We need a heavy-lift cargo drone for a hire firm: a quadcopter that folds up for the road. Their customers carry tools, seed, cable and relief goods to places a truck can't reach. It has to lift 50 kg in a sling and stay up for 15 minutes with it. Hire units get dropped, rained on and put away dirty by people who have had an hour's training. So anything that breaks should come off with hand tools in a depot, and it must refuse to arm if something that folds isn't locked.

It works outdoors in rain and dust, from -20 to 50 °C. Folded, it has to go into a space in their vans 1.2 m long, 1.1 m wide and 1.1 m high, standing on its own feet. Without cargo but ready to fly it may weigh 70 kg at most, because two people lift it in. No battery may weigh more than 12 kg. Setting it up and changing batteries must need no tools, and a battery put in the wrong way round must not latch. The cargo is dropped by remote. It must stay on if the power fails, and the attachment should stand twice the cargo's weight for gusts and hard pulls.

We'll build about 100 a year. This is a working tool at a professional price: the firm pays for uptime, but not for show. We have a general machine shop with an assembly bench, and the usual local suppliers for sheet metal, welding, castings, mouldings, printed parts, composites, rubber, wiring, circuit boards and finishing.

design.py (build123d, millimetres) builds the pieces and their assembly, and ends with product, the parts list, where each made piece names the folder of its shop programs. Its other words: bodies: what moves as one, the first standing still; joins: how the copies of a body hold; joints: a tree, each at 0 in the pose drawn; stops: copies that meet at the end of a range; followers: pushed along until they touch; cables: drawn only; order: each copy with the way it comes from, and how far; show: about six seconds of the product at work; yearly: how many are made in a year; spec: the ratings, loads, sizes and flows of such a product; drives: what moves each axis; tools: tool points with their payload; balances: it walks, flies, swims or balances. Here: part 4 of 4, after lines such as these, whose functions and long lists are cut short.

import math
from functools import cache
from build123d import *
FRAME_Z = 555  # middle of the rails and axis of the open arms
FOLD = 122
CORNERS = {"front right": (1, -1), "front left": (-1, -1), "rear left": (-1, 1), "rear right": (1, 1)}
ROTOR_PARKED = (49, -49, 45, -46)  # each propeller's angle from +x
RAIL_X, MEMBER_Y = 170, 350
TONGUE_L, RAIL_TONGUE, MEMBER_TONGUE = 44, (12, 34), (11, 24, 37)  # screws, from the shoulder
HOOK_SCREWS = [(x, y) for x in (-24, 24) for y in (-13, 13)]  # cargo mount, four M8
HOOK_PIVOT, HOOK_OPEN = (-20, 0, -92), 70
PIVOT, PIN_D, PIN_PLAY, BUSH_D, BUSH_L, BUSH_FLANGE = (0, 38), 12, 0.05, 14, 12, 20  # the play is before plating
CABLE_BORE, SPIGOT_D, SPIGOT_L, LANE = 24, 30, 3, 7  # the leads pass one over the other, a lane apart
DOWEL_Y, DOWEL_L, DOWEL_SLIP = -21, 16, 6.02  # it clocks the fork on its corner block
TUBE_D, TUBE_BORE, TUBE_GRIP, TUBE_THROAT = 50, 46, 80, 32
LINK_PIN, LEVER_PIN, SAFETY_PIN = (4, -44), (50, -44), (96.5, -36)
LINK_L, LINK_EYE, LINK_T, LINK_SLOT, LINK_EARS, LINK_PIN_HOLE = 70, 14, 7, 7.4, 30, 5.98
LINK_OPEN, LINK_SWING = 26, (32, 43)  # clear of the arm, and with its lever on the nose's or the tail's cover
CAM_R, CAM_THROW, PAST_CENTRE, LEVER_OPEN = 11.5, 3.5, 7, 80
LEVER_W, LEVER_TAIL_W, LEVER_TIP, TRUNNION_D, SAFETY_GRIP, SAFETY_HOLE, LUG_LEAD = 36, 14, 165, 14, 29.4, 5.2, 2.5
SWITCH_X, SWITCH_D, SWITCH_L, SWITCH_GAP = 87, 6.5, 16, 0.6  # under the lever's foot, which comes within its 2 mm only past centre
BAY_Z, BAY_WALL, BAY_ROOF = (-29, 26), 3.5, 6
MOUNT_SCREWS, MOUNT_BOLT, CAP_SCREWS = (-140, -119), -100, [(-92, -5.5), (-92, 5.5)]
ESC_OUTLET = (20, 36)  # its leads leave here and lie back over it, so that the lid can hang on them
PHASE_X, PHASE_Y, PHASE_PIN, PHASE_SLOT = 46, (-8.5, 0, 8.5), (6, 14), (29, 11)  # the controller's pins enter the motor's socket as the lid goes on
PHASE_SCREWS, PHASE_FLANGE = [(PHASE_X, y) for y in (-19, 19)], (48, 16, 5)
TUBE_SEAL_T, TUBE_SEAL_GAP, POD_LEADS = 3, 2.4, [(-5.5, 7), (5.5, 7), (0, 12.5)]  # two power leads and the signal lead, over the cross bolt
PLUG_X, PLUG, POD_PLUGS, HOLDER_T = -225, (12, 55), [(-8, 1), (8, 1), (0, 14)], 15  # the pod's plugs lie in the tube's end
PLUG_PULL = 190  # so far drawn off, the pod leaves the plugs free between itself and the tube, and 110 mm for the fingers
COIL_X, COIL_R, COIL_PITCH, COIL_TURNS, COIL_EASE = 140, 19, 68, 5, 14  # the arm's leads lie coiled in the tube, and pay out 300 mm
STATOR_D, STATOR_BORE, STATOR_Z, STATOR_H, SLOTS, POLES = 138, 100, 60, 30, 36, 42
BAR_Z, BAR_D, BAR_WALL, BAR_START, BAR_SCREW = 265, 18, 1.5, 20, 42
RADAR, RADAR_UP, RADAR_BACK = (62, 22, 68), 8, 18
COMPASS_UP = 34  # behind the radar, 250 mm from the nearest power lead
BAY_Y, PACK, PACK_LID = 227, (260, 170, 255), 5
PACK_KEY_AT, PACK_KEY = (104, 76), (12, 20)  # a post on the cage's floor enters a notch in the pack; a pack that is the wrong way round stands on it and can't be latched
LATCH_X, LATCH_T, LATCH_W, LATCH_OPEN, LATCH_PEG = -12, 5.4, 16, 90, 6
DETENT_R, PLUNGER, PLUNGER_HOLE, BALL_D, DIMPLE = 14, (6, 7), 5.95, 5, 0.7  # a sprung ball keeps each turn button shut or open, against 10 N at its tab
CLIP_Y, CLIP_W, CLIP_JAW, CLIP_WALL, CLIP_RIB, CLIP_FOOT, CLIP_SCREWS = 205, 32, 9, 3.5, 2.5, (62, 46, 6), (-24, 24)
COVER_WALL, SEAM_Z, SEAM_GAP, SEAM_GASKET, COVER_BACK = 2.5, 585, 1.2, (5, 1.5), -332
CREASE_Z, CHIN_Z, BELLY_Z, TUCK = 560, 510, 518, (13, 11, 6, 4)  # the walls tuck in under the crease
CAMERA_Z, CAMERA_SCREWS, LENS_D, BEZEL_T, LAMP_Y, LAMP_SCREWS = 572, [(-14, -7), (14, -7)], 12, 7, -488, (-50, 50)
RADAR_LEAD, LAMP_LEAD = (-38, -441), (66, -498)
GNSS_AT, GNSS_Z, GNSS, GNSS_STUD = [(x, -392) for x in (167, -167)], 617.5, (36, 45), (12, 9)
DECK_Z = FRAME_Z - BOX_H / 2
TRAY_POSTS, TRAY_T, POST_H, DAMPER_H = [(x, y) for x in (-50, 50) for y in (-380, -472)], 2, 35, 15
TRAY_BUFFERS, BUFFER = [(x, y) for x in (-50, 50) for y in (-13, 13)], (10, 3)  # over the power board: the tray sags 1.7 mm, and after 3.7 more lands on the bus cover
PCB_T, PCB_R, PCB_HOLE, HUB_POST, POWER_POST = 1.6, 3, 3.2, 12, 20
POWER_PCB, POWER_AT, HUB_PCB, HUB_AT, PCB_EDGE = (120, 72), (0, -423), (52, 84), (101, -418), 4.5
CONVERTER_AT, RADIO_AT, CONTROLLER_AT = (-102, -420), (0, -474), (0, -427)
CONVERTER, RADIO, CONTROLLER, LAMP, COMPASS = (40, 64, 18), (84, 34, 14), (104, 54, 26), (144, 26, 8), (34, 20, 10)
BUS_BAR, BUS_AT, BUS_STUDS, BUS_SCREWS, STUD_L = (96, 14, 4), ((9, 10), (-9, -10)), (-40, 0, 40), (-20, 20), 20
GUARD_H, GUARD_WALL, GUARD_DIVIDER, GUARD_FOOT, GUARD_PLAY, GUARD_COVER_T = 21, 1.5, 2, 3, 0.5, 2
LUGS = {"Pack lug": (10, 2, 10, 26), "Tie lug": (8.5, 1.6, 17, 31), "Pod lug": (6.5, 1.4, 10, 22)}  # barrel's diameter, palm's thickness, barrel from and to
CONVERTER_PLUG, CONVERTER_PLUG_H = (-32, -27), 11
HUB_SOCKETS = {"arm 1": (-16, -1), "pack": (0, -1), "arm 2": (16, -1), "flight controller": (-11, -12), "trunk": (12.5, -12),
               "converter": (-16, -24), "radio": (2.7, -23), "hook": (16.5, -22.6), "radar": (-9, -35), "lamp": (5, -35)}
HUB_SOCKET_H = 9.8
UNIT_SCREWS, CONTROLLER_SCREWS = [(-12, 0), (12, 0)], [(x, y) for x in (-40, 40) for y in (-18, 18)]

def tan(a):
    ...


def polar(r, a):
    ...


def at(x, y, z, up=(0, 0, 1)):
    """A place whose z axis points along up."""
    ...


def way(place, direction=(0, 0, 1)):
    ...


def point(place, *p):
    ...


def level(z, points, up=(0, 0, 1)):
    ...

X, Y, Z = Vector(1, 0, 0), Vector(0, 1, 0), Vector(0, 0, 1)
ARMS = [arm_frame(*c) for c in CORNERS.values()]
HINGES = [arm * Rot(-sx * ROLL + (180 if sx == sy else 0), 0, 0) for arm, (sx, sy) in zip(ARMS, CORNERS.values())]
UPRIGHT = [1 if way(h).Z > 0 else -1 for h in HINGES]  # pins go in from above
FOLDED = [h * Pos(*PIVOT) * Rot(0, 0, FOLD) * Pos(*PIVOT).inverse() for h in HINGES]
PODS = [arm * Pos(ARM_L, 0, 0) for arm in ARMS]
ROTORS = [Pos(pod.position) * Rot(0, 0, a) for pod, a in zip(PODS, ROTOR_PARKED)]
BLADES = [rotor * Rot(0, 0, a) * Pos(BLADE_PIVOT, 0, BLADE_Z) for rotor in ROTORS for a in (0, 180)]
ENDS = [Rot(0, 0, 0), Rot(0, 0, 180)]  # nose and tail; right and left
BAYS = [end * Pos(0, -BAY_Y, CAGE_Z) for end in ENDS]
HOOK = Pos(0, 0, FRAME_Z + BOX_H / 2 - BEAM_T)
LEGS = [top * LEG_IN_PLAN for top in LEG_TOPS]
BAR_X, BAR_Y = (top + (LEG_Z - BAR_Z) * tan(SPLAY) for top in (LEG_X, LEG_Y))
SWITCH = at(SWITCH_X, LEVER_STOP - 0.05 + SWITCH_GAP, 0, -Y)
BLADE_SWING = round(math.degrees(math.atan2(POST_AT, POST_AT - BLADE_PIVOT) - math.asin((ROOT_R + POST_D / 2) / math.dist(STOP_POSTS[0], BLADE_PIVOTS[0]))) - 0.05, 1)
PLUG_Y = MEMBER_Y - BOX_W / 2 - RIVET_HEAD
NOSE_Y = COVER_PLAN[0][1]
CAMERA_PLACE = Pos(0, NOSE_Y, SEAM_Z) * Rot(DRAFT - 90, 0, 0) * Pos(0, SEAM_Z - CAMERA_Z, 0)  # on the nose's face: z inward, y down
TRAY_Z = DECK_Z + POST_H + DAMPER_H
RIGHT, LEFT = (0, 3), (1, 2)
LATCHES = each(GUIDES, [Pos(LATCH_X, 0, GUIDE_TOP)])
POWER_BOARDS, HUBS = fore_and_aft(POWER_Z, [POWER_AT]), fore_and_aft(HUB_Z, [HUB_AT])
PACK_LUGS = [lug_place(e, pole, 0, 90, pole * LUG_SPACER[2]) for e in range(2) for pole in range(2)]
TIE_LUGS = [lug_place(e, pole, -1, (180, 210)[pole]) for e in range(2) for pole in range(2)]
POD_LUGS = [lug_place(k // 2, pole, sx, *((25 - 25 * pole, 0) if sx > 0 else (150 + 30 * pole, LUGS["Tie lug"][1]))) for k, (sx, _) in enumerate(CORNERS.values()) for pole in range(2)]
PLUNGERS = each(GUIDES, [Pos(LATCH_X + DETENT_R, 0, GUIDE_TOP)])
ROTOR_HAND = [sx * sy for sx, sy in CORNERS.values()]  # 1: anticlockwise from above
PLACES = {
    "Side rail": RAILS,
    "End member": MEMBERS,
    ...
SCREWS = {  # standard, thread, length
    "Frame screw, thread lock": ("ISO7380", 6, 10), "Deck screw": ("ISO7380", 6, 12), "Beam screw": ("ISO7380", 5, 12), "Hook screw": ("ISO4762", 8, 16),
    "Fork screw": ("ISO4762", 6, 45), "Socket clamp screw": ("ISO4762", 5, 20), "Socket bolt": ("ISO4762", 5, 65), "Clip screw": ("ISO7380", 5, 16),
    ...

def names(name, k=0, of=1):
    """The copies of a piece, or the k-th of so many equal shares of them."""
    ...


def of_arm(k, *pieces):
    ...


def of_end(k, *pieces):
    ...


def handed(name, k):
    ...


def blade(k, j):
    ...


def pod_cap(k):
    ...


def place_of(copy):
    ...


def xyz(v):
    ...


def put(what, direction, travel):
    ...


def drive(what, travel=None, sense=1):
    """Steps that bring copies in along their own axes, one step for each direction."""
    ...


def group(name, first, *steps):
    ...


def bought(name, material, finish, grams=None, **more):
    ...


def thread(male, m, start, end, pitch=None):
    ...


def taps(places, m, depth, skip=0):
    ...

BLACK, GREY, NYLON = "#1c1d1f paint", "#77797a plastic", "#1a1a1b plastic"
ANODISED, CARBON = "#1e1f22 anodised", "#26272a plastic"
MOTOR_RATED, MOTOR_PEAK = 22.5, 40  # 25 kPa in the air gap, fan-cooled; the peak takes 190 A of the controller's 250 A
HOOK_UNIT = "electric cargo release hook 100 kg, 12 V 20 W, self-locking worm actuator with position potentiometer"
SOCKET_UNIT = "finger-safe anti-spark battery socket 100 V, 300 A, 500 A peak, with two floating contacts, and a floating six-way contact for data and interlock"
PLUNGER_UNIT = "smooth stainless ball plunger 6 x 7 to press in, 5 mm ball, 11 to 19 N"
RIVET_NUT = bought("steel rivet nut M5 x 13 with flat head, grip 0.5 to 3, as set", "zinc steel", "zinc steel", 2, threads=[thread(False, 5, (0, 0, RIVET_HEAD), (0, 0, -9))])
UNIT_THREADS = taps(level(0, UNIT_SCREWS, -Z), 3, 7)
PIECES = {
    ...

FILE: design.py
    "Blade spring": bought("disc spring DIN 2093 C, 25 x 12.2 x 0.7, free height 1.6, 530 N at 1.1", "stainless spring steel 301", "stainless steel", 2.1, flexible=True),
    "Hinge bush": bought("flanged composite bush 12 x 14 x 12, flange 20", "mild steel strip with sintered bronze and PTFE lining", "tin-plated steel", 4.9),
    "Lever bush": bought("wrapped composite bush 14 x 16 x 10", "mild steel strip with sintered bronze and PTFE lining", "tin-plated steel", 3.6),
    "Hinge nut": {"bought": "ISO7040 M10"},
    "Socket nut": {"bought": "ISO7040 M5"},
    "Mount nut": {"bought": "ISO7040 M5"},
    "Clamp nut": {"bought": "ISO10511 M4"},
    "Link nut": {"bought": "ISO7040 M6"},
    "Lug nut": {"bought": "ISO7040 M6"},
    "Link wave washer": {"bought": "DIN137 M6"},
    "Link spring": bought("conical spring washer DIN 6796 for M6, 6.4 x 14 x 1.5, free height 1.9, 3.2 kN at 1.75", "spring steel", "zinc steel", 1.4),
    "Fork dowel": bought(f"hardened dowel pin 6 m6 x {DOWEL_L}, stainless C1, ISO 8734", "stainless steel 420", "stainless steel", 3.5),
    "Link pin": bought(f"hardened dowel pin 6 m6 x {LINK_EARS}, stainless C1, ISO 8734", "stainless steel 420", "stainless steel", 6.6),
    "Latch link": bought(f"eye bolt DIN 444 M6 x {LINK_L}, stainless A4-70", "stainless steel 316", "stainless steel", 21, threads=[thread(True, 6, (LINK_L - 18, 0, 0), (LINK_L, 0, 0))]),
    "Safety pin": bought("stainless quick-release detent pin 5 mm, grip 30, with pull ring", "stainless steel 304", "stainless steel", 8),
    "Lock switch": bought("inductive proximity switch 6.5 x 16, flush, 2 mm on all metals, NPN, 12 V, IP67", "stainless steel 304", "stainless steel", 4),
    "Rail rivet nut": RIVET_NUT,
    "Member rivet nut": RIVET_NUT,
    "Grommet": bought("rubber grommet for a 30 mm hole, 30 x 24, 2 mm panel", "rubber", "black rubber", 4.2, flexible=True),
    "Beam grommet": bought("rubber grommet for a 10 mm hole, 10 x 5, 6 mm panel", "rubber", "black rubber", 1),
    "Hinge grommet": bought("split flanged sealing insert for a 24 mm bore, two 6.5 mm leads and one of 4 mm", "rubber EPDM", "black rubber", 5.9),
    "Cover plug": bought("blind rubber grommet for a 12 mm hole, 2.5 mm panel", "rubber EPDM", "#77797a rubber", 1.1),
    "Release hook case": bought(HOOK_UNIT, "aluminium", ANODISED, 420, threads=taps(level(0, HOOK_SCREWS), 8, 16)),
    "Release hook jaw": bought(HOOK_UNIT, "stainless steel 304", "stainless steel", 130),
    "Radar": bought("obstacle and height radar 24 GHz, 12 V 2 W, CAN, IP67", "PC", "#77797a plastic", 90),
    "Battery pack": bought("lithium battery pack 18S 66.6 V 30 Ah 2000 Wh, 300 A, 450 A peak, with protection circuit, thermistor, fuse and interlocked power switch", "lithium cells in a case", "#77736b plastic", 10000),
    "Battery socket": bought(SOCKET_UNIT, "PA6-GF30 V0", "black plastic", 65),
    "Battery contact": bought(SOCKET_UNIT, "copper", "gold", 10),
    "Battery data contact": bought(SOCKET_UNIT, "PA6-GF30 V0", "black plastic", 0.6),
    "Latch insert": {"bought": "INSERT M4x8"},
    "Plunger case": bought(PLUNGER_UNIT, "stainless steel 303", "stainless steel", 0.6),
    "Plunger ball": bought(PLUNGER_UNIT, "stainless steel 420", "stainless steel", 0.5),
    "Pack key": bought("round aluminium spacer 12 x 20, tapped M5 through", "aluminium", "aluminium", 5, threads=taps([at(0, 0, PACK_KEY[1])], 5, PACK_KEY[1])),
    "Latch wave washer": bought("wave spring washer 5.3 x 10, strip 0.2, free height 1.2, 15 N at 0.6", "stainless spring steel 301", "stainless steel", 0.1, flexible=True),
    "Latch screw": bought("shoulder screw 5 x 6, M4, stainless", "stainless steel 304", "stainless steel", 3.4, threads=[thread(True, 4, (0, 0, -6), (0, 0, -13))]),
    "Deck nut": {"bought": "CLINCH M4"},
    "Tray post nut": {"bought": "CLINCH M4"},
    "Hub standoff": {"bought": f"STANDOFF M3x{HUB_POST}"},
    "Power standoff": {"bought": f"STANDOFF M3x{POWER_POST}"},
    "Bus stud": {"bought": f"STUD M6x{STUD_L}"},
    "Lug spacer": bought("tinned copper spacer 6.4 x 12 x 4", "copper", "tin", 2.9),
    **{name: bought(f"tinned copper tube lug {area} mm2, M6, crimped and sleeved", "copper", "tin", grams) for name, area, grams in zip(LUGS, (25, 16, 10), (11, 8, 4))},
    "Converter": bought("potted DC-DC converter 36 to 160 V in, 12 V 10 A out", "aluminium", "aluminium", 100, threads=UNIT_THREADS),
    "Radio": bought("control and video radio link 2.4 GHz, 12 V 6 W, two antenna sockets", "aluminium", ANODISED, 70, threads=UNIT_THREADS),
    "GNSS antenna": bought("helical RTK GNSS antenna with M12 x 1 bulkhead stud and seal, fed by its coax", "PC", GREY, 28, threads=[thread(True, GNSS_STUD[0], (0, 0, 0), (0, 0, -GNSS_STUD[1]), 1)]),
    "Antenna nut": bought("thin brass nut M12 x 1", "brass", "nickel", 4.6, threads=[thread(False, GNSS_STUD[0], (0, 0, 0), (0, 0, 4), 1)]),
    "Compass": bought("potted three-axis compass, CAN, 12 V 0.3 W, with adhesive pad", "PC", "black plastic", 10),
    "Flight controller": bought("industrial flight controller with IMU, barometer, two-antenna RTK receiver, two CAN buses and two separate supply inputs, 12 V 8 W", "aluminium", "#55574f paint", 190, threads=taps(level(0, CONTROLLER_SCREWS, -Z), 3, 7)),
    "Whip antenna": bought("whip antenna 2.4 GHz with M6 bulkhead stud", "TPE", "black plastic", 14, threads=[thread(True, 6, (0, 0, 0), (0, 0, 12))]),
    "Tray post": bought(f"brass hexagon spacer M4, {POST_H} long, stud 8", "brass", "nickel", 12, threads=[thread(True, 4, (0, 0, 0), (0, 0, -8)), *taps([at(0, 0, POST_H)], 4, 12)]),
    "Tray damper": bought("hollow silicone ball mount 15 x 15 M4 for 50 to 100 g, 0.4 N/mm, stud 10 mm and tapped hole", "silicone", "black rubber", 3.6, threads=[thread(True, 4, (0, 0, 0), (0, 0, -10)), *taps([at(0, 0, DAMPER_H)], 4, 5)]),
    "Tray buffer": {"bought": f"FOOT {BUFFER[0]}x{BUFFER[1]}"},
    "Guard insert": {"bought": "INSERT M3x4"},
    "Cover insert": {"bought": "INSERT M4x8"},
    "Lamp washer": {"bought": "ISO7089 M3"},
    "Camera insert": {"bought": "INSERT M3x4"},
    "Camera": bought("forward camera 1080p, 12 V 2 W, sealed lens", "aluminium", "#2b2c2e paint", 22),
    "Landing lamp": bought("LED landing lamp bar 12 V 6 W, IP67", "aluminium", "#3a3b3c paint", 60, threads=taps(level(0, [(x, 0) for x in LAMP_SCREWS], -Z), 3, 7)),
    **{name: {"bought": f"{standard} M{m}x{length}", "finish": "blackened steel"} for name, (standard, m, length) in SCREWS.items()},
}

BODIES, JOINTS, STOPS, FOLLOWERS, DRIVES, JOINS, ORDER = {"frame": []}, [], [], [], [], [], []


def hinge(name, on, moves, place, sense=1, **more):
    JOINTS.append({"name": name, "type": "hinge", "on": on, "moves": moves, "at": xyz(place.position), "axis": xyz(way(place) * sense), **more})


# The hub stands across the arm for folding, and both blades swing in along the tube
STOW = [round((math.degrees(math.atan2(way(arm, X).Y, way(arm, X).X)) - parked) % 180 - 90, 1) for arm, parked in zip(ARMS, ROTOR_PARKED)]
STOWED_BLADES = [{f"{corner} blade 1": -90 * sy, f"{corner} blade 2": 90 * sy} for corner, (_, sy) in CORNERS.items()]

for k, corner in enumerate(CORNERS):
    arm, link, lever, pin, rotor = (f"{corner} {part}" for part in ("arm", "link", "lever", "safety pin", "rotor"))
    fork, socket, tube, mount, hub, shaft, bell = *of_arm(k, "Hinge fork", "Arm socket"), handed("Arm tube", k), *of_arm(k, "Motor mount", "Stator hub", "Motor shaft", "Rotor bell")
    BODIES[arm] = [tube, pod_cap(k), *of_arm(k, "Arm socket", "Hinge bush", "Socket clamp screw", "Socket bolt", "Socket nut", "Motor mount", "Mount clamp screw", "Mount bolt", "Mount nut",
                                             "Cam saddle", "Saddle screw", "Lock switch", "Plug holder", "Pod power plug", "Pod signal plug", "Phase socket", "Phase socket screw",
                                             "Bay gasket", "Tube seal", "Heat sink", "Heat sink screw", "Speed controller", "Controller screw", "Pod shroud", "Shroud screw",
                                             "Cap screw", "Stator hub", "Stator hub screw", "Stator", "Bearing outer ring")]
    BODIES[link], BODIES[lever], BODIES[pin] = of_arm(k, "Latch link", "Link sleeve", "Latch trunnion", "Link spring", "Link nut"), of_arm(k, "Latch lever", "Lever bush"), of_arm(k, "Safety pin")
    handle, saddle, sleeve = of_arm(k, "Latch lever", "Cam saddle", "Link sleeve")
    BODIES[rotor] = of_arm(k, "Motor shaft", "Bearing inner ring", "Bearing spacer", "Shaft nut", "Rotor bell", "Magnet ring", "Propeller hub", "Propeller hub screw", "Top plate", "Blade sleeve",
                           "Blade spring", "Blade washer", "Blade screw")
    stowed = {rotor: STOW[k], **STOWED_BLADES[k]}
    hinge(f"{corner} fold", "frame", arm, HINGES[k] * Pos(*PIVOT), range=[0, FOLD], after={lever: LEVER_OPEN, link: LINK_OPEN, **stowed}, holds_by=[saddle, handle])
    hinge(link, "frame", link, HINGES[k] * Pos(*LINK_PIN), -1, range=[0, LINK_SWING[k // 2]], after={lever: LEVER_OPEN}, holds_by=of_arm(k, "Link wave washer", "Latch link"))
    hinge(lever, link, lever, HINGES[k] * Pos(*LEVER_PIN), -1, range=[0, LEVER_OPEN], holds_by=[handle, saddle])
    # The safety pin is drawn against its ball, with 15 N, before the lever opens
    JOINTS.append({"name": pin, "type": "slide", "on": arm, "moves": pin, "at": xyz(PLACES["Safety pin"][k].position), "axis": xyz(way(PLACES["Safety pin"][k])), "range": [0, 40], "loose": True})
    hinge(rotor, arm, rotor, ROTORS[k] * Pos(0, 0, STATOR_Z))
    STOPS += [{"joint": f"{corner} fold", "at": 0, "between": [socket, fork]}, {"joint": f"{corner} fold", "at": FOLD, "between": [tube, *of_arm(k, "Clip liner")]},
              {"joint": link, "at": 0, "between": [sleeve, socket]}, {"joint": lever, "at": 0, "between": [handle, socket]}, {"joint": lever, "at": LEVER_OPEN, "between": [handle, sleeve]}]
    for j in range(2):
        name = f"{corner} blade {j + 1}"
        BODIES[name] = [blade(k, j)]
        hinge(name, rotor, name, BLADES[2 * k + j], range=[-BLADE_SWING, BLADE_SWING], holds_by=[names("Blade washer", 2 * k + j, 8)[1], blade(k, j)])
        STOPS += [{"joint": name, "at": s * BLADE_SWING, "between": [blade(k, j), *of_arm(k, "Propeller hub")]} for s in (1, -1)]
    DRIVES.append({"joint": rotor, "by": of_arm(k, "Stator", "Magnet ring"), "rated": MOTOR_RATED, "peak": MOTOR_PEAK, "speed": 2300 * 6})
    JOINS += [[copy, host, how] for name, host, how in (("Hinge bush", socket, "press"), ("Link pin", fork, "press"), ("Fork dowel", fork, "press"), ("Lever bush", handle, "press"),
                                                        ("Lock switch", socket, "glue"), ("Plug holder", tube, "press"), ("Pod power plug", f"Plug holder-{k + 1}", "press"),
                                                        ("Pod signal plug", f"Plug holder-{k + 1}", "press"), ("Stator", hub, "glue"),
                                                        ("Magnet ring", bell, "glue"), ("Bearing outer ring", hub, "press"), ("Bearing inner ring", shaft, "press"),
                                                        ("Hinge grommet", handed("Corner block", k), "press"), ("Clip liner", handed("Arm clip", k), "glue"),
                                                        *((seal, handed("Corner block", k), "glue") for seal in ("Block sleeve", "Block seal", "Side seal", "Corner bung")),
                                                        ("Latch insert", f"Battery guide-{k + 1}", "press"), ("Plunger case", f"Battery guide-{k + 1}", "press")) for copy in of_arm(k, name)]
    JOINS += [[socket, tube, "clamp"], [mount, tube, "clamp"], [f"Tee clamp-{k + 1}", f"Skid-{1 if k in RIGHT else 2}", "clamp"]]
    JOINS += [[handed("Corner block", k), box, "glue"] for box in (f"Side rail-{1 if k in RIGHT else 2}", f"End member-{k // 2 + 1}")]
    latch, detent = f"battery latch {k + 1}", f"latch detent {k + 1}"
    BODIES[latch], BODIES[detent] = of_arm(k, "Battery latch"), of_arm(k, "Plunger ball")
    hinge(latch, "frame", latch, LATCHES[k], range=[0, LATCH_OPEN], holds_by=of_arm(k, "Plunger ball", "Battery latch"))
    JOINTS.append({"name": detent, "type": "slide", "on": "frame", "moves": detent, "at": xyz(PLUNGERS[k].position), "axis": [0, 0, -1], "range": [0, DIMPLE + 0.3]})
    FOLLOWERS.append({"joint": detent, "between": of_arm(k, "Plunger ball", "Battery latch"), "toward": -1})
    STOPS += [{"joint": latch, "at": a, "between": of_arm(k, "Battery latch", "Battery guide")} for a in (0, LATCH_OPEN)]
for k, end in enumerate(("front", "rear")):
    pack, shell = f"{end} pack", ("Nose shell-1", "Tail shell-1")[k]
    BODIES[pack] = of_end(k, "Battery pack")
    # A pack rests on its cage's floor, and two turn latches keep it down
    JOINTS.append({"name": pack, "type": "slide", "on": "frame", "moves": pack, "at": xyz(point(BAYS[k], 0, 0, PACK[2] / 2)), "axis": [0, 0, 1], "range": [0, 270], "comes_out": True, "holds_by": "hand",
                   "after": {f"battery latch {2 * k + j}": LATCH_OPEN for j in (1, 2)}})
    STOPS.append({"joint": pack, "at": 0, "between": of_end(k, "Battery pack", "Battery cage")})
    # Rivet nuts are upset in their holes, clinch nuts and standoffs lock into the sheet, and all inserts are melted in
    JOINS += [[copy, host, how] for name, host, how in (("Rail rivet nut", f"Side rail-{k + 1}", "crimp"), ("Member rivet nut", f"End member-{k + 1}", "crimp"),
                                                        *((name, f"Deck-{k + 1}", "press") for name in ("Hub standoff", "Power standoff", "Deck nut")), ("Cover insert", shell, "press"), ("Guard insert", f"Bus guard-{k + 1}", "press"),
                                                        ("Belly seal", f"Deck-{k + 1}", "glue"), ("Back seal", f"End member-{k + 1}", "glue"), ("Breather filter", f"Top cover-{k + 1}", "glue"),
                                                        ("Socket seal", f"Battery socket-{k + 1}", "glue")) for copy in of_end(k, name)]
JOINS += [[stud, bar, "press"] for k, bar in enumerate(names("Bus bar")) for stud in names("Bus stud", k, 4)]
JOINS += [["Radar cradle-1", "Crossbar-1", "clamp"], ["Grille filter-1", "Nose shell-1", "glue"], ["Compass-1", "Radar cradle-1", "glue"], *([copy, "Avionics tray-1", "glue"] for copy in names("Tray buffer")),
          *([copy, host, "press"] for name, host in (("Camera insert", "Camera bezel-1"), ("Tray post nut", "Deck-1")) for copy in names(name))]
BODIES["hook jaw"] = ["Release hook jaw-1"]
JOINTS.append({"name": "cargo hook", "type": "hinge", "on": "frame", "moves": "hook jaw", "at": xyz(point(HOOK, *HOOK_PIVOT)), "axis": [0, 1, 0], "range": [0, HOOK_OPEN]})
DRIVES.append({"joint": "cargo hook", "by": ["Release hook case-1", "Release hook jaw-1"], "rated": 20, "peak": 40, "speed": 25, "brake": True})

# Order of assembly: the frame
for k in range(2):
    blocks = [f"@corner {c + 1}" for c in (2 * k, 2 * k + 1)]
    ORDER += [group(f"corner {c + 1}", handed("Corner block", c), put(of_arm(c, "Block sleeve"), -X if c in RIGHT else X, 30)) for c in (2 * k, 2 * k + 1)]
    ORDER += [group(f"end {k + 1}", f"End member-{k + 1}", *drive(of_end(k, "Member rivet nut", "Grommet"), 12), *(put(b, way(ENDS[k], X) * s, TONGUE_L + 5) for b, s in zip(blocks, (1, -1)))),
              group(f"rail {k + 1}", f"Side rail-{k + 1}", *drive(of_end(k, "Rail rivet nut"), 12))]
ORDER += [{"put": ["@end 1"]}, put("@rail 1", Y, TONGUE_L + 5), put("@rail 2", Y, TONGUE_L + 5), put("@end 2", Y, TONGUE_L + 5), *drive(names("Frame screw, thread lock")),
          put("Cargo beam-1", Z, 60), *drive(names("Beam screw")), *drive(names("Beam grommet"), 12), put(["Release hook case-1", "Release hook jaw-1"], -Z, 60), *drive(names("Hook screw"))]
for k in range(4):
    ORDER += [*drive(of_arm(k, "Hinge grommet"), 18), group(f"fork {k + 1}", f"Hinge fork-{k + 1}", *drive(of_arm(k, "Fork dowel"), DOWEL_L, -1)),
              put(f"@fork {k + 1}", way(ARMS[k], X), 20), *drive(of_arm(k, "Fork screw"))]
# decks with their boards
for k in range(2):
    ORDER += [group(f"bar {n + 1}", f"Bus bar-{n + 1}", put(names("Bus stud", n, 4), -Z, STUD_L + 2)) for n in (2 * k, 2 * k + 1)]
    ORDER += [group(f"power {k + 1}", f"Power board-{k + 1}", *(put(f"@bar {n + 1}", Z, 10) for n in (2 * k, 2 * k + 1)), *drive(of_end(k, "Bus screw"))),
              group(f"guard {k + 1}", f"Bus guard-{k + 1}", *drive(of_end(k, "Guard insert"), 6)),
              group(f"deck {k + 1}", f"Deck-{k + 1}", *drive(of_end(k, "Deck nut") + (names("Tray post nut") if k == 0 else []), 5), put(of_end(k, "Hub standoff", "Power standoff"), -Z, POWER_POST + 2),
                    put(of_end(k, "Deck rib"), Z, 10), *drive(of_end(k, "Rib screw, thread lock")),
                    put(of_end(k, "Signal hub", "Converter") + ["Radio-1"] * (k == 0), Z, 20), put(f"@power {k + 1}", Z, 20), put(f"@guard {k + 1}", Z, GUARD_H + 2), put(of_end(k, "Belly seal"), -Z, 5),
                    *drive(of_end(k, "Board screw", "Guard screw") + (names("Unit screw")[4:] if k else names("Unit screw")[:4]))), put(f"@deck {k + 1}", -Z, 60)]
ORDER += [*drive(names("Deck screw")), *drive(names("Rib bolt, thread lock")), *(put(names(name), Z, STUD_L) for name in ("Lug spacer", "Pack lug", "Tie lug", "Pod lug", "Lug nut")),
          put(names("Bus cover"), Z, 10), *drive(names("Bus cover screw, nylon patch")), put(names("Tray post"), Z, 12), put(names("Tray damper"), Z, 12),
          group("tray", "Avionics tray-1", put("Flight controller-1", Z, 10), *drive(names("Avionics screw, nylon patch")), put(names("Tray buffer"), -Z, 5)), put("@tray", Z, 20), *drive(names("Tray screw"))]
# landing gear
for k, side in enumerate((RIGHT, LEFT)):
    ORDER.append(group(f"skid {k + 1}", f"Skid-{k + 1}", *(step for c in side for step in (put(f"Tee clamp-{c + 1}", way(LEGS[c]), 300), put(f"Leg socket-{c + 1}", way(LEGS[c]), 50), *drive(of_arm(c, "Leg screw"))))))
ORDER += [group("radar", "Radar frame-1", put("Radar-1", Y, 30), put("Radar cradle-1", Y, 10), *drive(names("Radar screw")), *drive(names("Clamp nut")[-4:], 10), *drive(["Compass-1"], 15)),
          group("landing gear", "@skid 1", put(names("Crossbar"), -X, 40), put("@radar", -X, BAR_X + 30), put("@skid 2", -X, 40),
                *drive(names("Clamp screw") + names("Crossbar screw")), *drive(names("Clamp nut")[:-4], 12)),
          put("@landing gear", -Z, 200), *drive(names("Leg socket bolt")), put(names("Whip antenna"), -Z, 15)]
# bays and clips
ORDER += [*(put(bung, way(place_of(bung)) * (-1, 1)[k % 2], 10) for k, bung in enumerate(names("Corner bung"))),
          put(names("Battery cage"), -Z, 30), *drive(names("Cage screw, thread lock")), put(names("Pack key"), Z, 10), *drive(names("Pack key screw")),
          *(put(of_end(k, "Battery socket", "Battery contact", "Battery data contact"), way(ENDS[k], Y), 20) for k in range(2)), *drive(names("Battery socket screw"), 30),
          put(names("Battery guide"), Z, 70), *drive(names("Guide screw")), put(names("Latch insert"), Z, 12), put(names("Socket seal"), Z, 10),
          *(put(of_arm(k, "Plunger case", "Plunger ball"), Z, 12) for k in range(4))]
for k in range(4):
    ORDER += [put(handed("Arm clip", k), X if k in RIGHT else -X, 10), put(f"Clip liner-{k + 1}", way(FOLDED[k], X), CLIP_W + 2)]
ORDER += drive(names("Clip screw"))
# Motors, arms and latches. The shaft is in its bearings before the magnets reach the stator. The arm's leads are drawn out of the tube's end and plugged to the pod's; plugs and pod then go on together.
for k in range(4):
    out, (lower, upper) = way(ARMS[k], X), zip(of_arm(k, "Bearing outer ring"), of_arm(k, "Bearing inner ring"))
    ORDER += [group(f"rotor {k + 1}", f"Rotor bell-{k + 1}", put(of_arm(k, "Magnet ring"), -Z, 35), put(of_arm(k, "Motor shaft"), -Z, 60), put(of_arm(k, "Propeller hub"), Z, 10), *drive(of_arm(k, "Propeller hub screw"))),
              group(f"motor {k + 1}", f"Stator hub-{k + 1}", put(list(upper), Z, 15), put(of_arm(k, "Bearing spacer"), -Z, 55), put(list(lower), -Z, 40), put(of_arm(k, "Stator"), Z, 40),
                    put(f"@rotor {k + 1}", Z, 65), put(of_arm(k, "Shaft nut"), -Z, 25)),
              group(f"controller {k + 1}", f"Heat sink-{k + 1}", put(of_arm(k, "Speed controller"), Z, 10), *drive(of_arm(k, "Controller screw")), put(of_arm(k, "Bay gasket"), Z, 30)),
              group(f"pod {k + 1}", f"Motor mount-{k + 1}", put(of_arm(k, "Phase socket"), Z, 32), *drive(of_arm(k, "Phase socket screw")), put(f"@motor {k + 1}", Z, 20), *drive(of_arm(k, "Stator hub screw")),
                    put(f"@controller {k + 1}", -Z, 50), *drive(of_arm(k, "Heat sink screw")), put(of_arm(k, "Tube seal"), -out, TUBE_GRIP + 5)),
              group(f"plugs {k + 1}", f"Plug holder-{k + 1}", put(of_arm(k, "Pod power plug", "Pod signal plug"), out, 40)),
              group(f"arm {k + 1}", f"Arm socket-{k + 1}", *drive(of_arm(k, "Hinge bush"), 15), put(of_arm(k, "Cam saddle"), -way(HINGES[k], Y), 25), *drive(of_arm(k, "Saddle screw")),
                    put(handed("Arm tube", k), out, TUBE_GRIP + 5), *drive(of_arm(k, "Lock switch"), SWITCH_L + 15), put([f"@plugs {k + 1}", f"@pod {k + 1}"], out, PLUG_PULL),
                    *drive(of_arm(k, "Socket bolt", "Mount bolt")), *drive(of_arm(k, "Socket nut", "Mount nut"), 12), *drive(of_arm(k, "Socket clamp screw", "Mount clamp screw")),
                    put(of_arm(k, "Pod shroud"), -Z, 110), *drive(of_arm(k, "Shroud screw")), put(pod_cap(k), Z, 40), *drive(of_arm(k, "Cap screw"))),
              put(f"@arm {k + 1}", out, 50), *drive(of_arm(k, "Hinge pin"), 85), *drive(of_arm(k, "Hinge nut"), 16),
              group(f"link {k + 1}", f"Latch link-{k + 1}", put(of_arm(k, "Link sleeve"), out, LINK_L)),
              group(f"latch {k + 1}", f"Latch lever-{k + 1}", *drive(of_arm(k, "Lever bush"), 12), *drive(of_arm(k, "Latch trunnion"), LEVER_W + 2),
                    *(put(copy, way(HINGES[k], Y), 20) for copy in of_arm(k, "Link spring", "Link nut")), put(f"@link {k + 1}", -out, 42)),
              {"put": [f"@latch {k + 1}"], "path": [xyz(way(HINGES[k], X) * 1.5), xyz(way(HINGES[k], Y) * -30)]}, put(of_arm(k, "Link wave washer"), -way(HINGES[k], Y), 20),
              *drive(of_arm(k, "Link pin"), LINK_EARS + 2, UPRIGHT[k]), *drive(of_arm(k, "Safety pin"), 40)]
ORDER += [group("bezel", "Camera bezel-1", *drive(names("Camera insert"), 8)),
          group("nose", "Nose shell-1", put(of_end(0, "Cover insert"), Z, 12), put("Grille filter-1", Z, 75), *drive(["Camera-1"], 12), put("@bezel", -way(CAMERA_PLACE), 12),
                *drive(names("Camera screw")), put("Landing lamp-1", -Z, 10), put(names("Lamp washer"), Z, 5), *drive(names("Lamp screw"))), group("tail", "Tail shell-1", put(of_end(1, "Cover insert"), Z, 12)),
          group("front cover", "Top cover-1", put(names("GNSS antenna"), Z, 12), *drive(names("Antenna nut"), 10), *drive(["Breather filter-1"], 10)),
          group("rear cover", "Top cover-2", put(names("Cover plug"), Z, 8), *drive(["Breather filter-2"], 10)),
          put(names("Back seal"), Z, 5), put(names("Block seal"), Z, 5), *(put(of_end(k, "Side seal"), way(ENDS[k], -Y), 10) for k in range(2)),
          put("@nose", -Y, 150), put("@tail", Y, 150), *drive(names("Shell screw")), put(names("Cover gasket"), Z, 30), put("@front cover", Z, 50), put("@rear cover", Z, 50), *drive(names("Cover screw")),
          put(names("Blade sleeve"), Z, 10), put(names("Blade spring"), Z, 20), put(names("Blade washer")[::2], Z, 20), put([blade(k, j) for k in range(4) for j in range(2)], Z, 20), put(names("Blade washer")[1::2], Z, 10),
          put(names("Top plate"), Z, 10), *drive(names("Blade screw")), put(names("Battery pack"), Z, 270),
          put(names("Battery latch"), Z, 10), put(names("Latch wave washer"), Z, 10), put(names("Latch screw"), Z, 16)]

# Supply rails
#   66.6 V: each pack gives 110 A in loaded hover and 330 A for seconds, through its socket and two 25 mm2 leads, to the two 56 mm2 copper bars at its end.
#       Each pair of bars feeds two speed controllers (55 A, 165 A peak) by 8.4 mm2 silicone pairs through the hinges; a 13 mm2 tie pair in the left rail parallels the ends.
#       The packs' own protection and fuses guard this path. They switch on only when both are seated and within 1 V of each other, so an empty bay's socket is dead.
#       A guard and its cover enclose each pair of bars. The power board under them carries 2 A, through a fuse, to the converter.
#   12 V, 2 x 10 A: each converter to its own hub, where every outlet has a fuse. The flight controller has two separate inputs: one from the nose's hub, and one from
#       the tail's by the trunk in the right rail. The nose's hub joins the two through diodes for the radio and camera, radar and compass, landing lamp and cargo hook,
#       so either converter alone keeps the command link, the motor cut and the release: 18 W, and 38 W for the 3 s in which the hook runs (the lamp goes out with the nose's).
#   5 V and 3.3 V, 0.1 A: each hub's regulators, for its own controller and CAN transceiver.
# Drivers and inputs
#   Motors: a sensorless speed controller in each pod; its pins enter a socket with three 8.4 mm2 leads, 25 mm long, to the stator (88 A in hover, 190 A peak).
#   The controllers have a CAN bus of their own; packs (by their data tongues), hubs, radar, compass and hook are on the second.
#   Lock switches: by their arm's signal lead to the hub; a lever that isn't shut past centre prevents arming. Hook: its worm keeps it shut without power.
#   Stop: the motor cut on the remote, by radio, flight controller and CAN; lifting the packs out isolates the aircraft.
CABLES, RED, SOOT, BEND = [], "#a3241c rubber", "black rubber", 3.15


def cable(d, finish, corners, arm=None, more=()):
    """Straight runs through corners on the frame and more on an arm, rounded at a little over three diameters."""
    stops = [("frame", Vector(p)) for p in corners] + [(arm, Vector(p)) for p in more]
    runs = [b - a for (_, a), (_, b) in zip(stops, stops[1:])]
    through = [(*stops[0], runs[0])]
    for (body, p), before, after in zip(stops[1:], runs, runs[1:]):
        u, v, half = before.normalized(), after.normalized(), before.get_angle(after) / 2
        reach = max(BEND * d * tan(half), min(8, before.length / 4, after.length / 4))
        middle = [(body, p + (v - u).normalized() * reach * tan(half / 2), u + v)] if half > 20 else []
        through += [(body, p - u * reach, u), *middle, (body, p + v * reach, v)]
    through.append((*stops[-1], runs[-1]))
    CABLES.append({"d": d, "finish": finish, "through": [[body, xyz(p), xyz(along.normalized())] for body, p, along in through]})


def at_end(e, corners, s=1):
    """Corners given at the nose's right side, taken to side s of end e."""
    return [Vector(s * x, (1, -1)[e] * y, z) for x, y, z in corners]


def from_hub(e, socket, z):
    """Up out of a socket of the signal hub, to height z."""
    x, y, top = point(HUBS[e], *HUB_SOCKETS[socket], PCB_T + HUB_SOCKET_H)
    return [Vector(x, y, top), Vector(x, y, z)]


def from_lug(kind, place, straight):
    d, _, _, end = LUGS[kind]
    return [point(place, x, 0, d / 2 + 0.1) for x in (end, end + straight)]


# The ways through a corner block: between its bolts to the window beside the member, in five lanes one over the other
WINDOW_X, BETWEEN_Y, RAIL_LANE, OUTER_LANE, SIGNAL = 144.5, -342, RAIL_X - 1, 15.5, "#3d3f44 rubber"
OVER_LEADS, BEHIND_GUARD, BEFORE_GUARD = 565, -395, -455.5  # the thin leads cross the bay outside the bus guard, and lower than the tray can come


def into_rail(z):
    return [(WINDOW_X, -355, z), (RAIL_LANE, -336, z)]


def coil_to_plug(k, tube_angle, end):
    """The loose turns pay out the 90 mm that folding takes, or what the plugs need to come out of an open arm."""
    last = 8 * COIL_TURNS
    turns = [point(ARMS[k], COIL_X + COIL_PITCH * n / 8 + COIL_EASE * ((n == last) - (n == 0)), *polar(COIL_R, tube_angle + 45 * n)) for n in range(last + 1)]
    return turns + [point(PODS[k], PLUG_X - PLUG[1] / 2 - by, *end) for by in (8, 0)]


def through_arm(k, z, tube_angle, end):
    """From between the block's sleeves through the hinge and past the cross bolt, to the pod's plug."""
    fork = [point(ARMS[k], -72, 0, z), point(ARMS[k], 0, 0, z)]
    lane = polar(12, tube_angle)
    return fork, [point(ARMS[k], 22, 0, z), point(ARMS[k], 50, *lane), point(ARMS[k], 96, *lane), *coil_to_plug(k, tube_angle, end)]


for k, (corner, (sx, sy)) in enumerate(CORNERS.items()):
    e, arm, twist = k // 2, f"{corner} arm", 90 + 25 * sx
    for pole, (up, colour) in enumerate(((1, RED), (-1, SOOT))):
        z, y = FRAME_Z + up * LANE, ((-394, -436) if sx > 0 else (-396, -433))[pole]
        fork, tube = through_arm(k, up * LANE, twist + 90 - 90 * up, POD_PLUGS[up * sx < 0])
        cable(6.5, colour, from_lug("Pod lug", POD_LUGS[2 * k + pole], 8) + at_end(e, [(96, y, max(z, 551) if sx > 0 else z), (WINDOW_X, y, z), (WINDOW_X, BETWEEN_Y, z)], sx) + fork, arm, tube)
    outer = sx * (1, -1)[e] > 0
    lead = from_hub(e, "arm 2" if outer else "arm 1", 559 if sx > 0 else OVER_LEADS)
    across = at_end(e, [(WINDOW_X, -419, 557)] if sx > 0 else [(74, BEHIND_GUARD, OVER_LEADS), (-68, BEHIND_GUARD, OVER_LEADS), (-88, -423, OVER_LEADS), (-115, -423, FRAME_Z), (-WINDOW_X, -423, FRAME_Z)])
    fork, tube = through_arm(k, 0, twist - 90 * sx, POD_PLUGS[2])
    cable(4, SIGNAL, lead + across + at_end(e, [(WINDOW_X, -385, FRAME_Z), (WINDOW_X, BETWEEN_Y, FRAME_Z)], sx) + fork, arm, tube)
    cable(2.5, SOOT, [], arm, [point(HINGES[k] * SWITCH, 0, 0, -SWITCH_L), point(HINGES[k], SWITCH_X, 0, 0), point(ARMS[k], 110, 0, 0), *coil_to_plug(k, twist + 90 * sx, (0, POD_PLUGS[2][1] - 3.5))])
    for d, colour, plug, lane in zip((6.5, 6.5, 4), (RED, SOOT, SIGNAL) if sx > 0 else (SOOT, RED, SIGNAL), POD_PLUGS, POD_LEADS):
        cable(d, colour, [], arm, [point(PODS[k], x, *p) for x, p in ((PLUG_X + PLUG[1] / 2, plug), (PLUG_X + 45, plug), (MOUNT_SCREWS[0], lane), (ESC_OUTLET[0], lane))])
    for n, y in enumerate(PHASE_Y):
        cable(6.5, SOOT, [], arm, [point(PODS[k], PHASE_X, y, BAY_Z[1] + PHASE_FLANGE[2]), point(PODS[k], *polar(57, (n - 1) * 360 / SLOTS), STATOR_Z - 5)])
for e in range(2):
    for lug, colour in zip(PACK_LUGS[2 * e:], (RED, SOOT)):
        start, straight = from_lug("Pack lug", lug, 4)
        cable(10, colour, [start, straight, *at_end(e, [(math.copysign(6, start.X), y, start.Z) for y in (-371, -PLUG_Y)])])
    y = BEHIND_GUARD + 4
    cable(3, SOOT, from_hub(e, "pack", OVER_LEADS + 6) + at_end(e, [(HUB_AT[0], y, OVER_LEADS + 6), (70, y, OVER_LEADS), (0, y, OVER_LEADS), (0, -375, FRAME_Z + 9.5), (0, -PLUG_Y, FRAME_Z + 9.5)]))
    plug, (x, _), top = point(POWER_BOARDS[e], *CONVERTER_PLUG, PCB_T + CONVERTER_PLUG_H), CONVERTER_AT, DECK_Z + CONVERTER[2]
    cable(3, RED, [plug, plug + Z * 10, *at_end(e, [(x + 6, -448, plug.Z + 10), (x + 6, -448, top)])])
    cable(4, RED, from_hub(e, "converter", OVER_LEADS) + at_end(e, [(68, BEFORE_GUARD, OVER_LEADS), (x - 10, BEFORE_GUARD, OVER_LEADS), (x - 10, -446, top)]))
for pole, colour in enumerate((RED, SOOT)):  # the tie pair shares the studs of the left-hand pods
    z = FRAME_Z + (1, -1)[pole] * OUTER_LANE
    front, rear = (from_lug("Tie lug", TIE_LUGS[2 * e + pole], (8, 26)[pole]) + at_end(e, [(WINDOW_X, (-413, -461)[pole], z), *into_rail(z)], -1) for e in range(2))
    cable(8.5, colour, front + rear[::-1])
z = FRAME_Z + OUTER_LANE
front, rear = (from_hub(e, "trunk", z) + at_end(e, [(WINDOW_X, HUB_AT[1] + HUB_SOCKETS["trunk"][1], z), *into_rail(z)]) for e in range(2))
cable(4.5, SIGNAL, front + rear[::-1])  # trunk
lead, z = from_hub(0, "hook", 556), FRAME_Z - OUTER_LANE
cable(3, SOOT, [*lead, (WINDOW_X, -472, 556), (WINDOW_X, -442, z), *into_rail(z), (RAIL_LANE, -90, z), (RAIL_LANE, -40, FRAME_Z), (RAIL_LANE, 0, FRAME_Z), (35, 0, FRAME_Z)])  # hook
lead = from_hub(0, "flight controller", TRAY_Z + 15)
cable(5, SOOT, [*lead, (CONTROLLER[0] / 2, lead[1].Y, lead[1].Z)])  # flight controller
cable(4, SOOT, [*from_hub(0, "radio", 560), (HUB_AT[0], -470, 560), (62, -461, 559), (28, -461, 559), (28, -461, DECK_Z + RADIO[2])])  # radio
cable(3, SOOT, [*from_hub(0, "lamp", 556), (106, -480, 556), (*LAMP_LEAD, 548), (*LAMP_LEAD, CHIN_Z)])  # lamp
radar_y = -BAR_Y - RADAR_BACK - 4
cable(3, "#8c8d8e rubber", [*from_hub(0, "radar", 556), (74, -463, 554), (48, -463, 552), (48, -463, 532), (48, RADAR_LEAD[1], 532), (*RADAR_LEAD, 532), (*RADAR_LEAD, 500), (-96, -436, 390), (-158, -BAR_Y - 6, BAR_Z + 13), (-90, -BAR_Y - 14, BAR_Z + 12),
                            (-60, radar_y, BAR_Z + 12), (-RADAR[0] / 2, radar_y, BAR_Z + 12)])  # radar
cable(2.5, SOOT, [*((x, radar_y + 13, BAR_Z + COMPASS_UP) for x in (-COMPASS[0] / 2, -50)), (-52, radar_y, BAR_Z + 13)])  # compass, spliced into the radar's lead
cable(3, SOOT, [(0, NOSE_Y + COVER_WALL + 22, CAMERA_Z), (0, -488, CAMERA_Z), (0, -488, DECK_Z + RADIO[2])])  # camera
for s, whip, (x, y) in zip((1, -1), PLACES["Whip antenna"], GNSS_AT):
    cable(2.5, SOOT, [(x, y, GNSS_Z - GNSS_STUD[1]), (x, y, 598), *at_end(0, [(90, -410, 592), (CONTROLLER[0] / 2, -410, 592)], s)])  # satellite antenna
    x, y, z = whip.position
    cable(2.5, SOOT, [(x, y, z + 12), (x, y, z + 25), *at_end(0, [(152, -425, z + 10), (140, -468, z + 8), (110, -482, DECK_Z + 7), (RADIO[0] / 2, -482, DECK_Z + 7)], s)])

SHOW = [{"move": {**{f"{c} rotor": 720 * hand for c, hand in zip(CORNERS, ROTOR_HAND)}, "cargo hook": HOOK_OPEN / 2}, "seconds": 1.4, "steady": True},
        {"move": {**{f"{c} rotor": 1440 * hand + stow for c, hand, stow in zip(CORNERS, ROTOR_HAND, STOW)}, "cargo hook": HOOK_OPEN}, "seconds": 1.4, "steady": True},
        {"move": {**{name: a for pair in STOWED_BLADES for name, a in pair.items()}, **{f"{c} safety pin": SAFETY_GRIP - 0.4 for c in CORNERS}}, "seconds": 1},
        {"move": {f"{c} lever": LEVER_OPEN for c in CORNERS}, "seconds": 0.4},
        {"move": {f"{c} link": LINK_OPEN for c in CORNERS}, "seconds": 0.3},
        {"move": {f"{c} fold": FOLD for c in CORNERS}, "seconds": 2}]

product = {
    "name": "Heavy-lift folding cargo quadcopter drone",
    "yearly": 100,
    "pieces": PIECES, "bodies": BODIES, "joins": JOINS, "joints": JOINTS, "stops": STOPS, "followers": FOLLOWERS, "drives": DRIVES, "cables": CABLES, "order": ORDER, "show": SHOW,
    "tools": [{"on": "Release hook jaw-1", "at": xyz(point(HOOK, 0, 0, HOOK_PIVOT[2] - 22)), "payload_kg": 50}],
    "balances": True,
    "spec": {"grams": 54500,
             "volts": 66.6, "watts": 14000, "run_hours": 0.25, "use": "outdoor", "celsius": [-20, 50], "rpm": 2300,
             "loads": [{"on": "Motor mount-4", "newtons": 550, "way": [0, 0, 1], "at": xyz(point(PODS[3], 0, 0, BAY_Z[1]))},  # a rotor's full thrust
                       {"on": "Release hook case-1", "newtons": 980, "way": [0, 0, -1]}]},  # the payload at 2 g
}
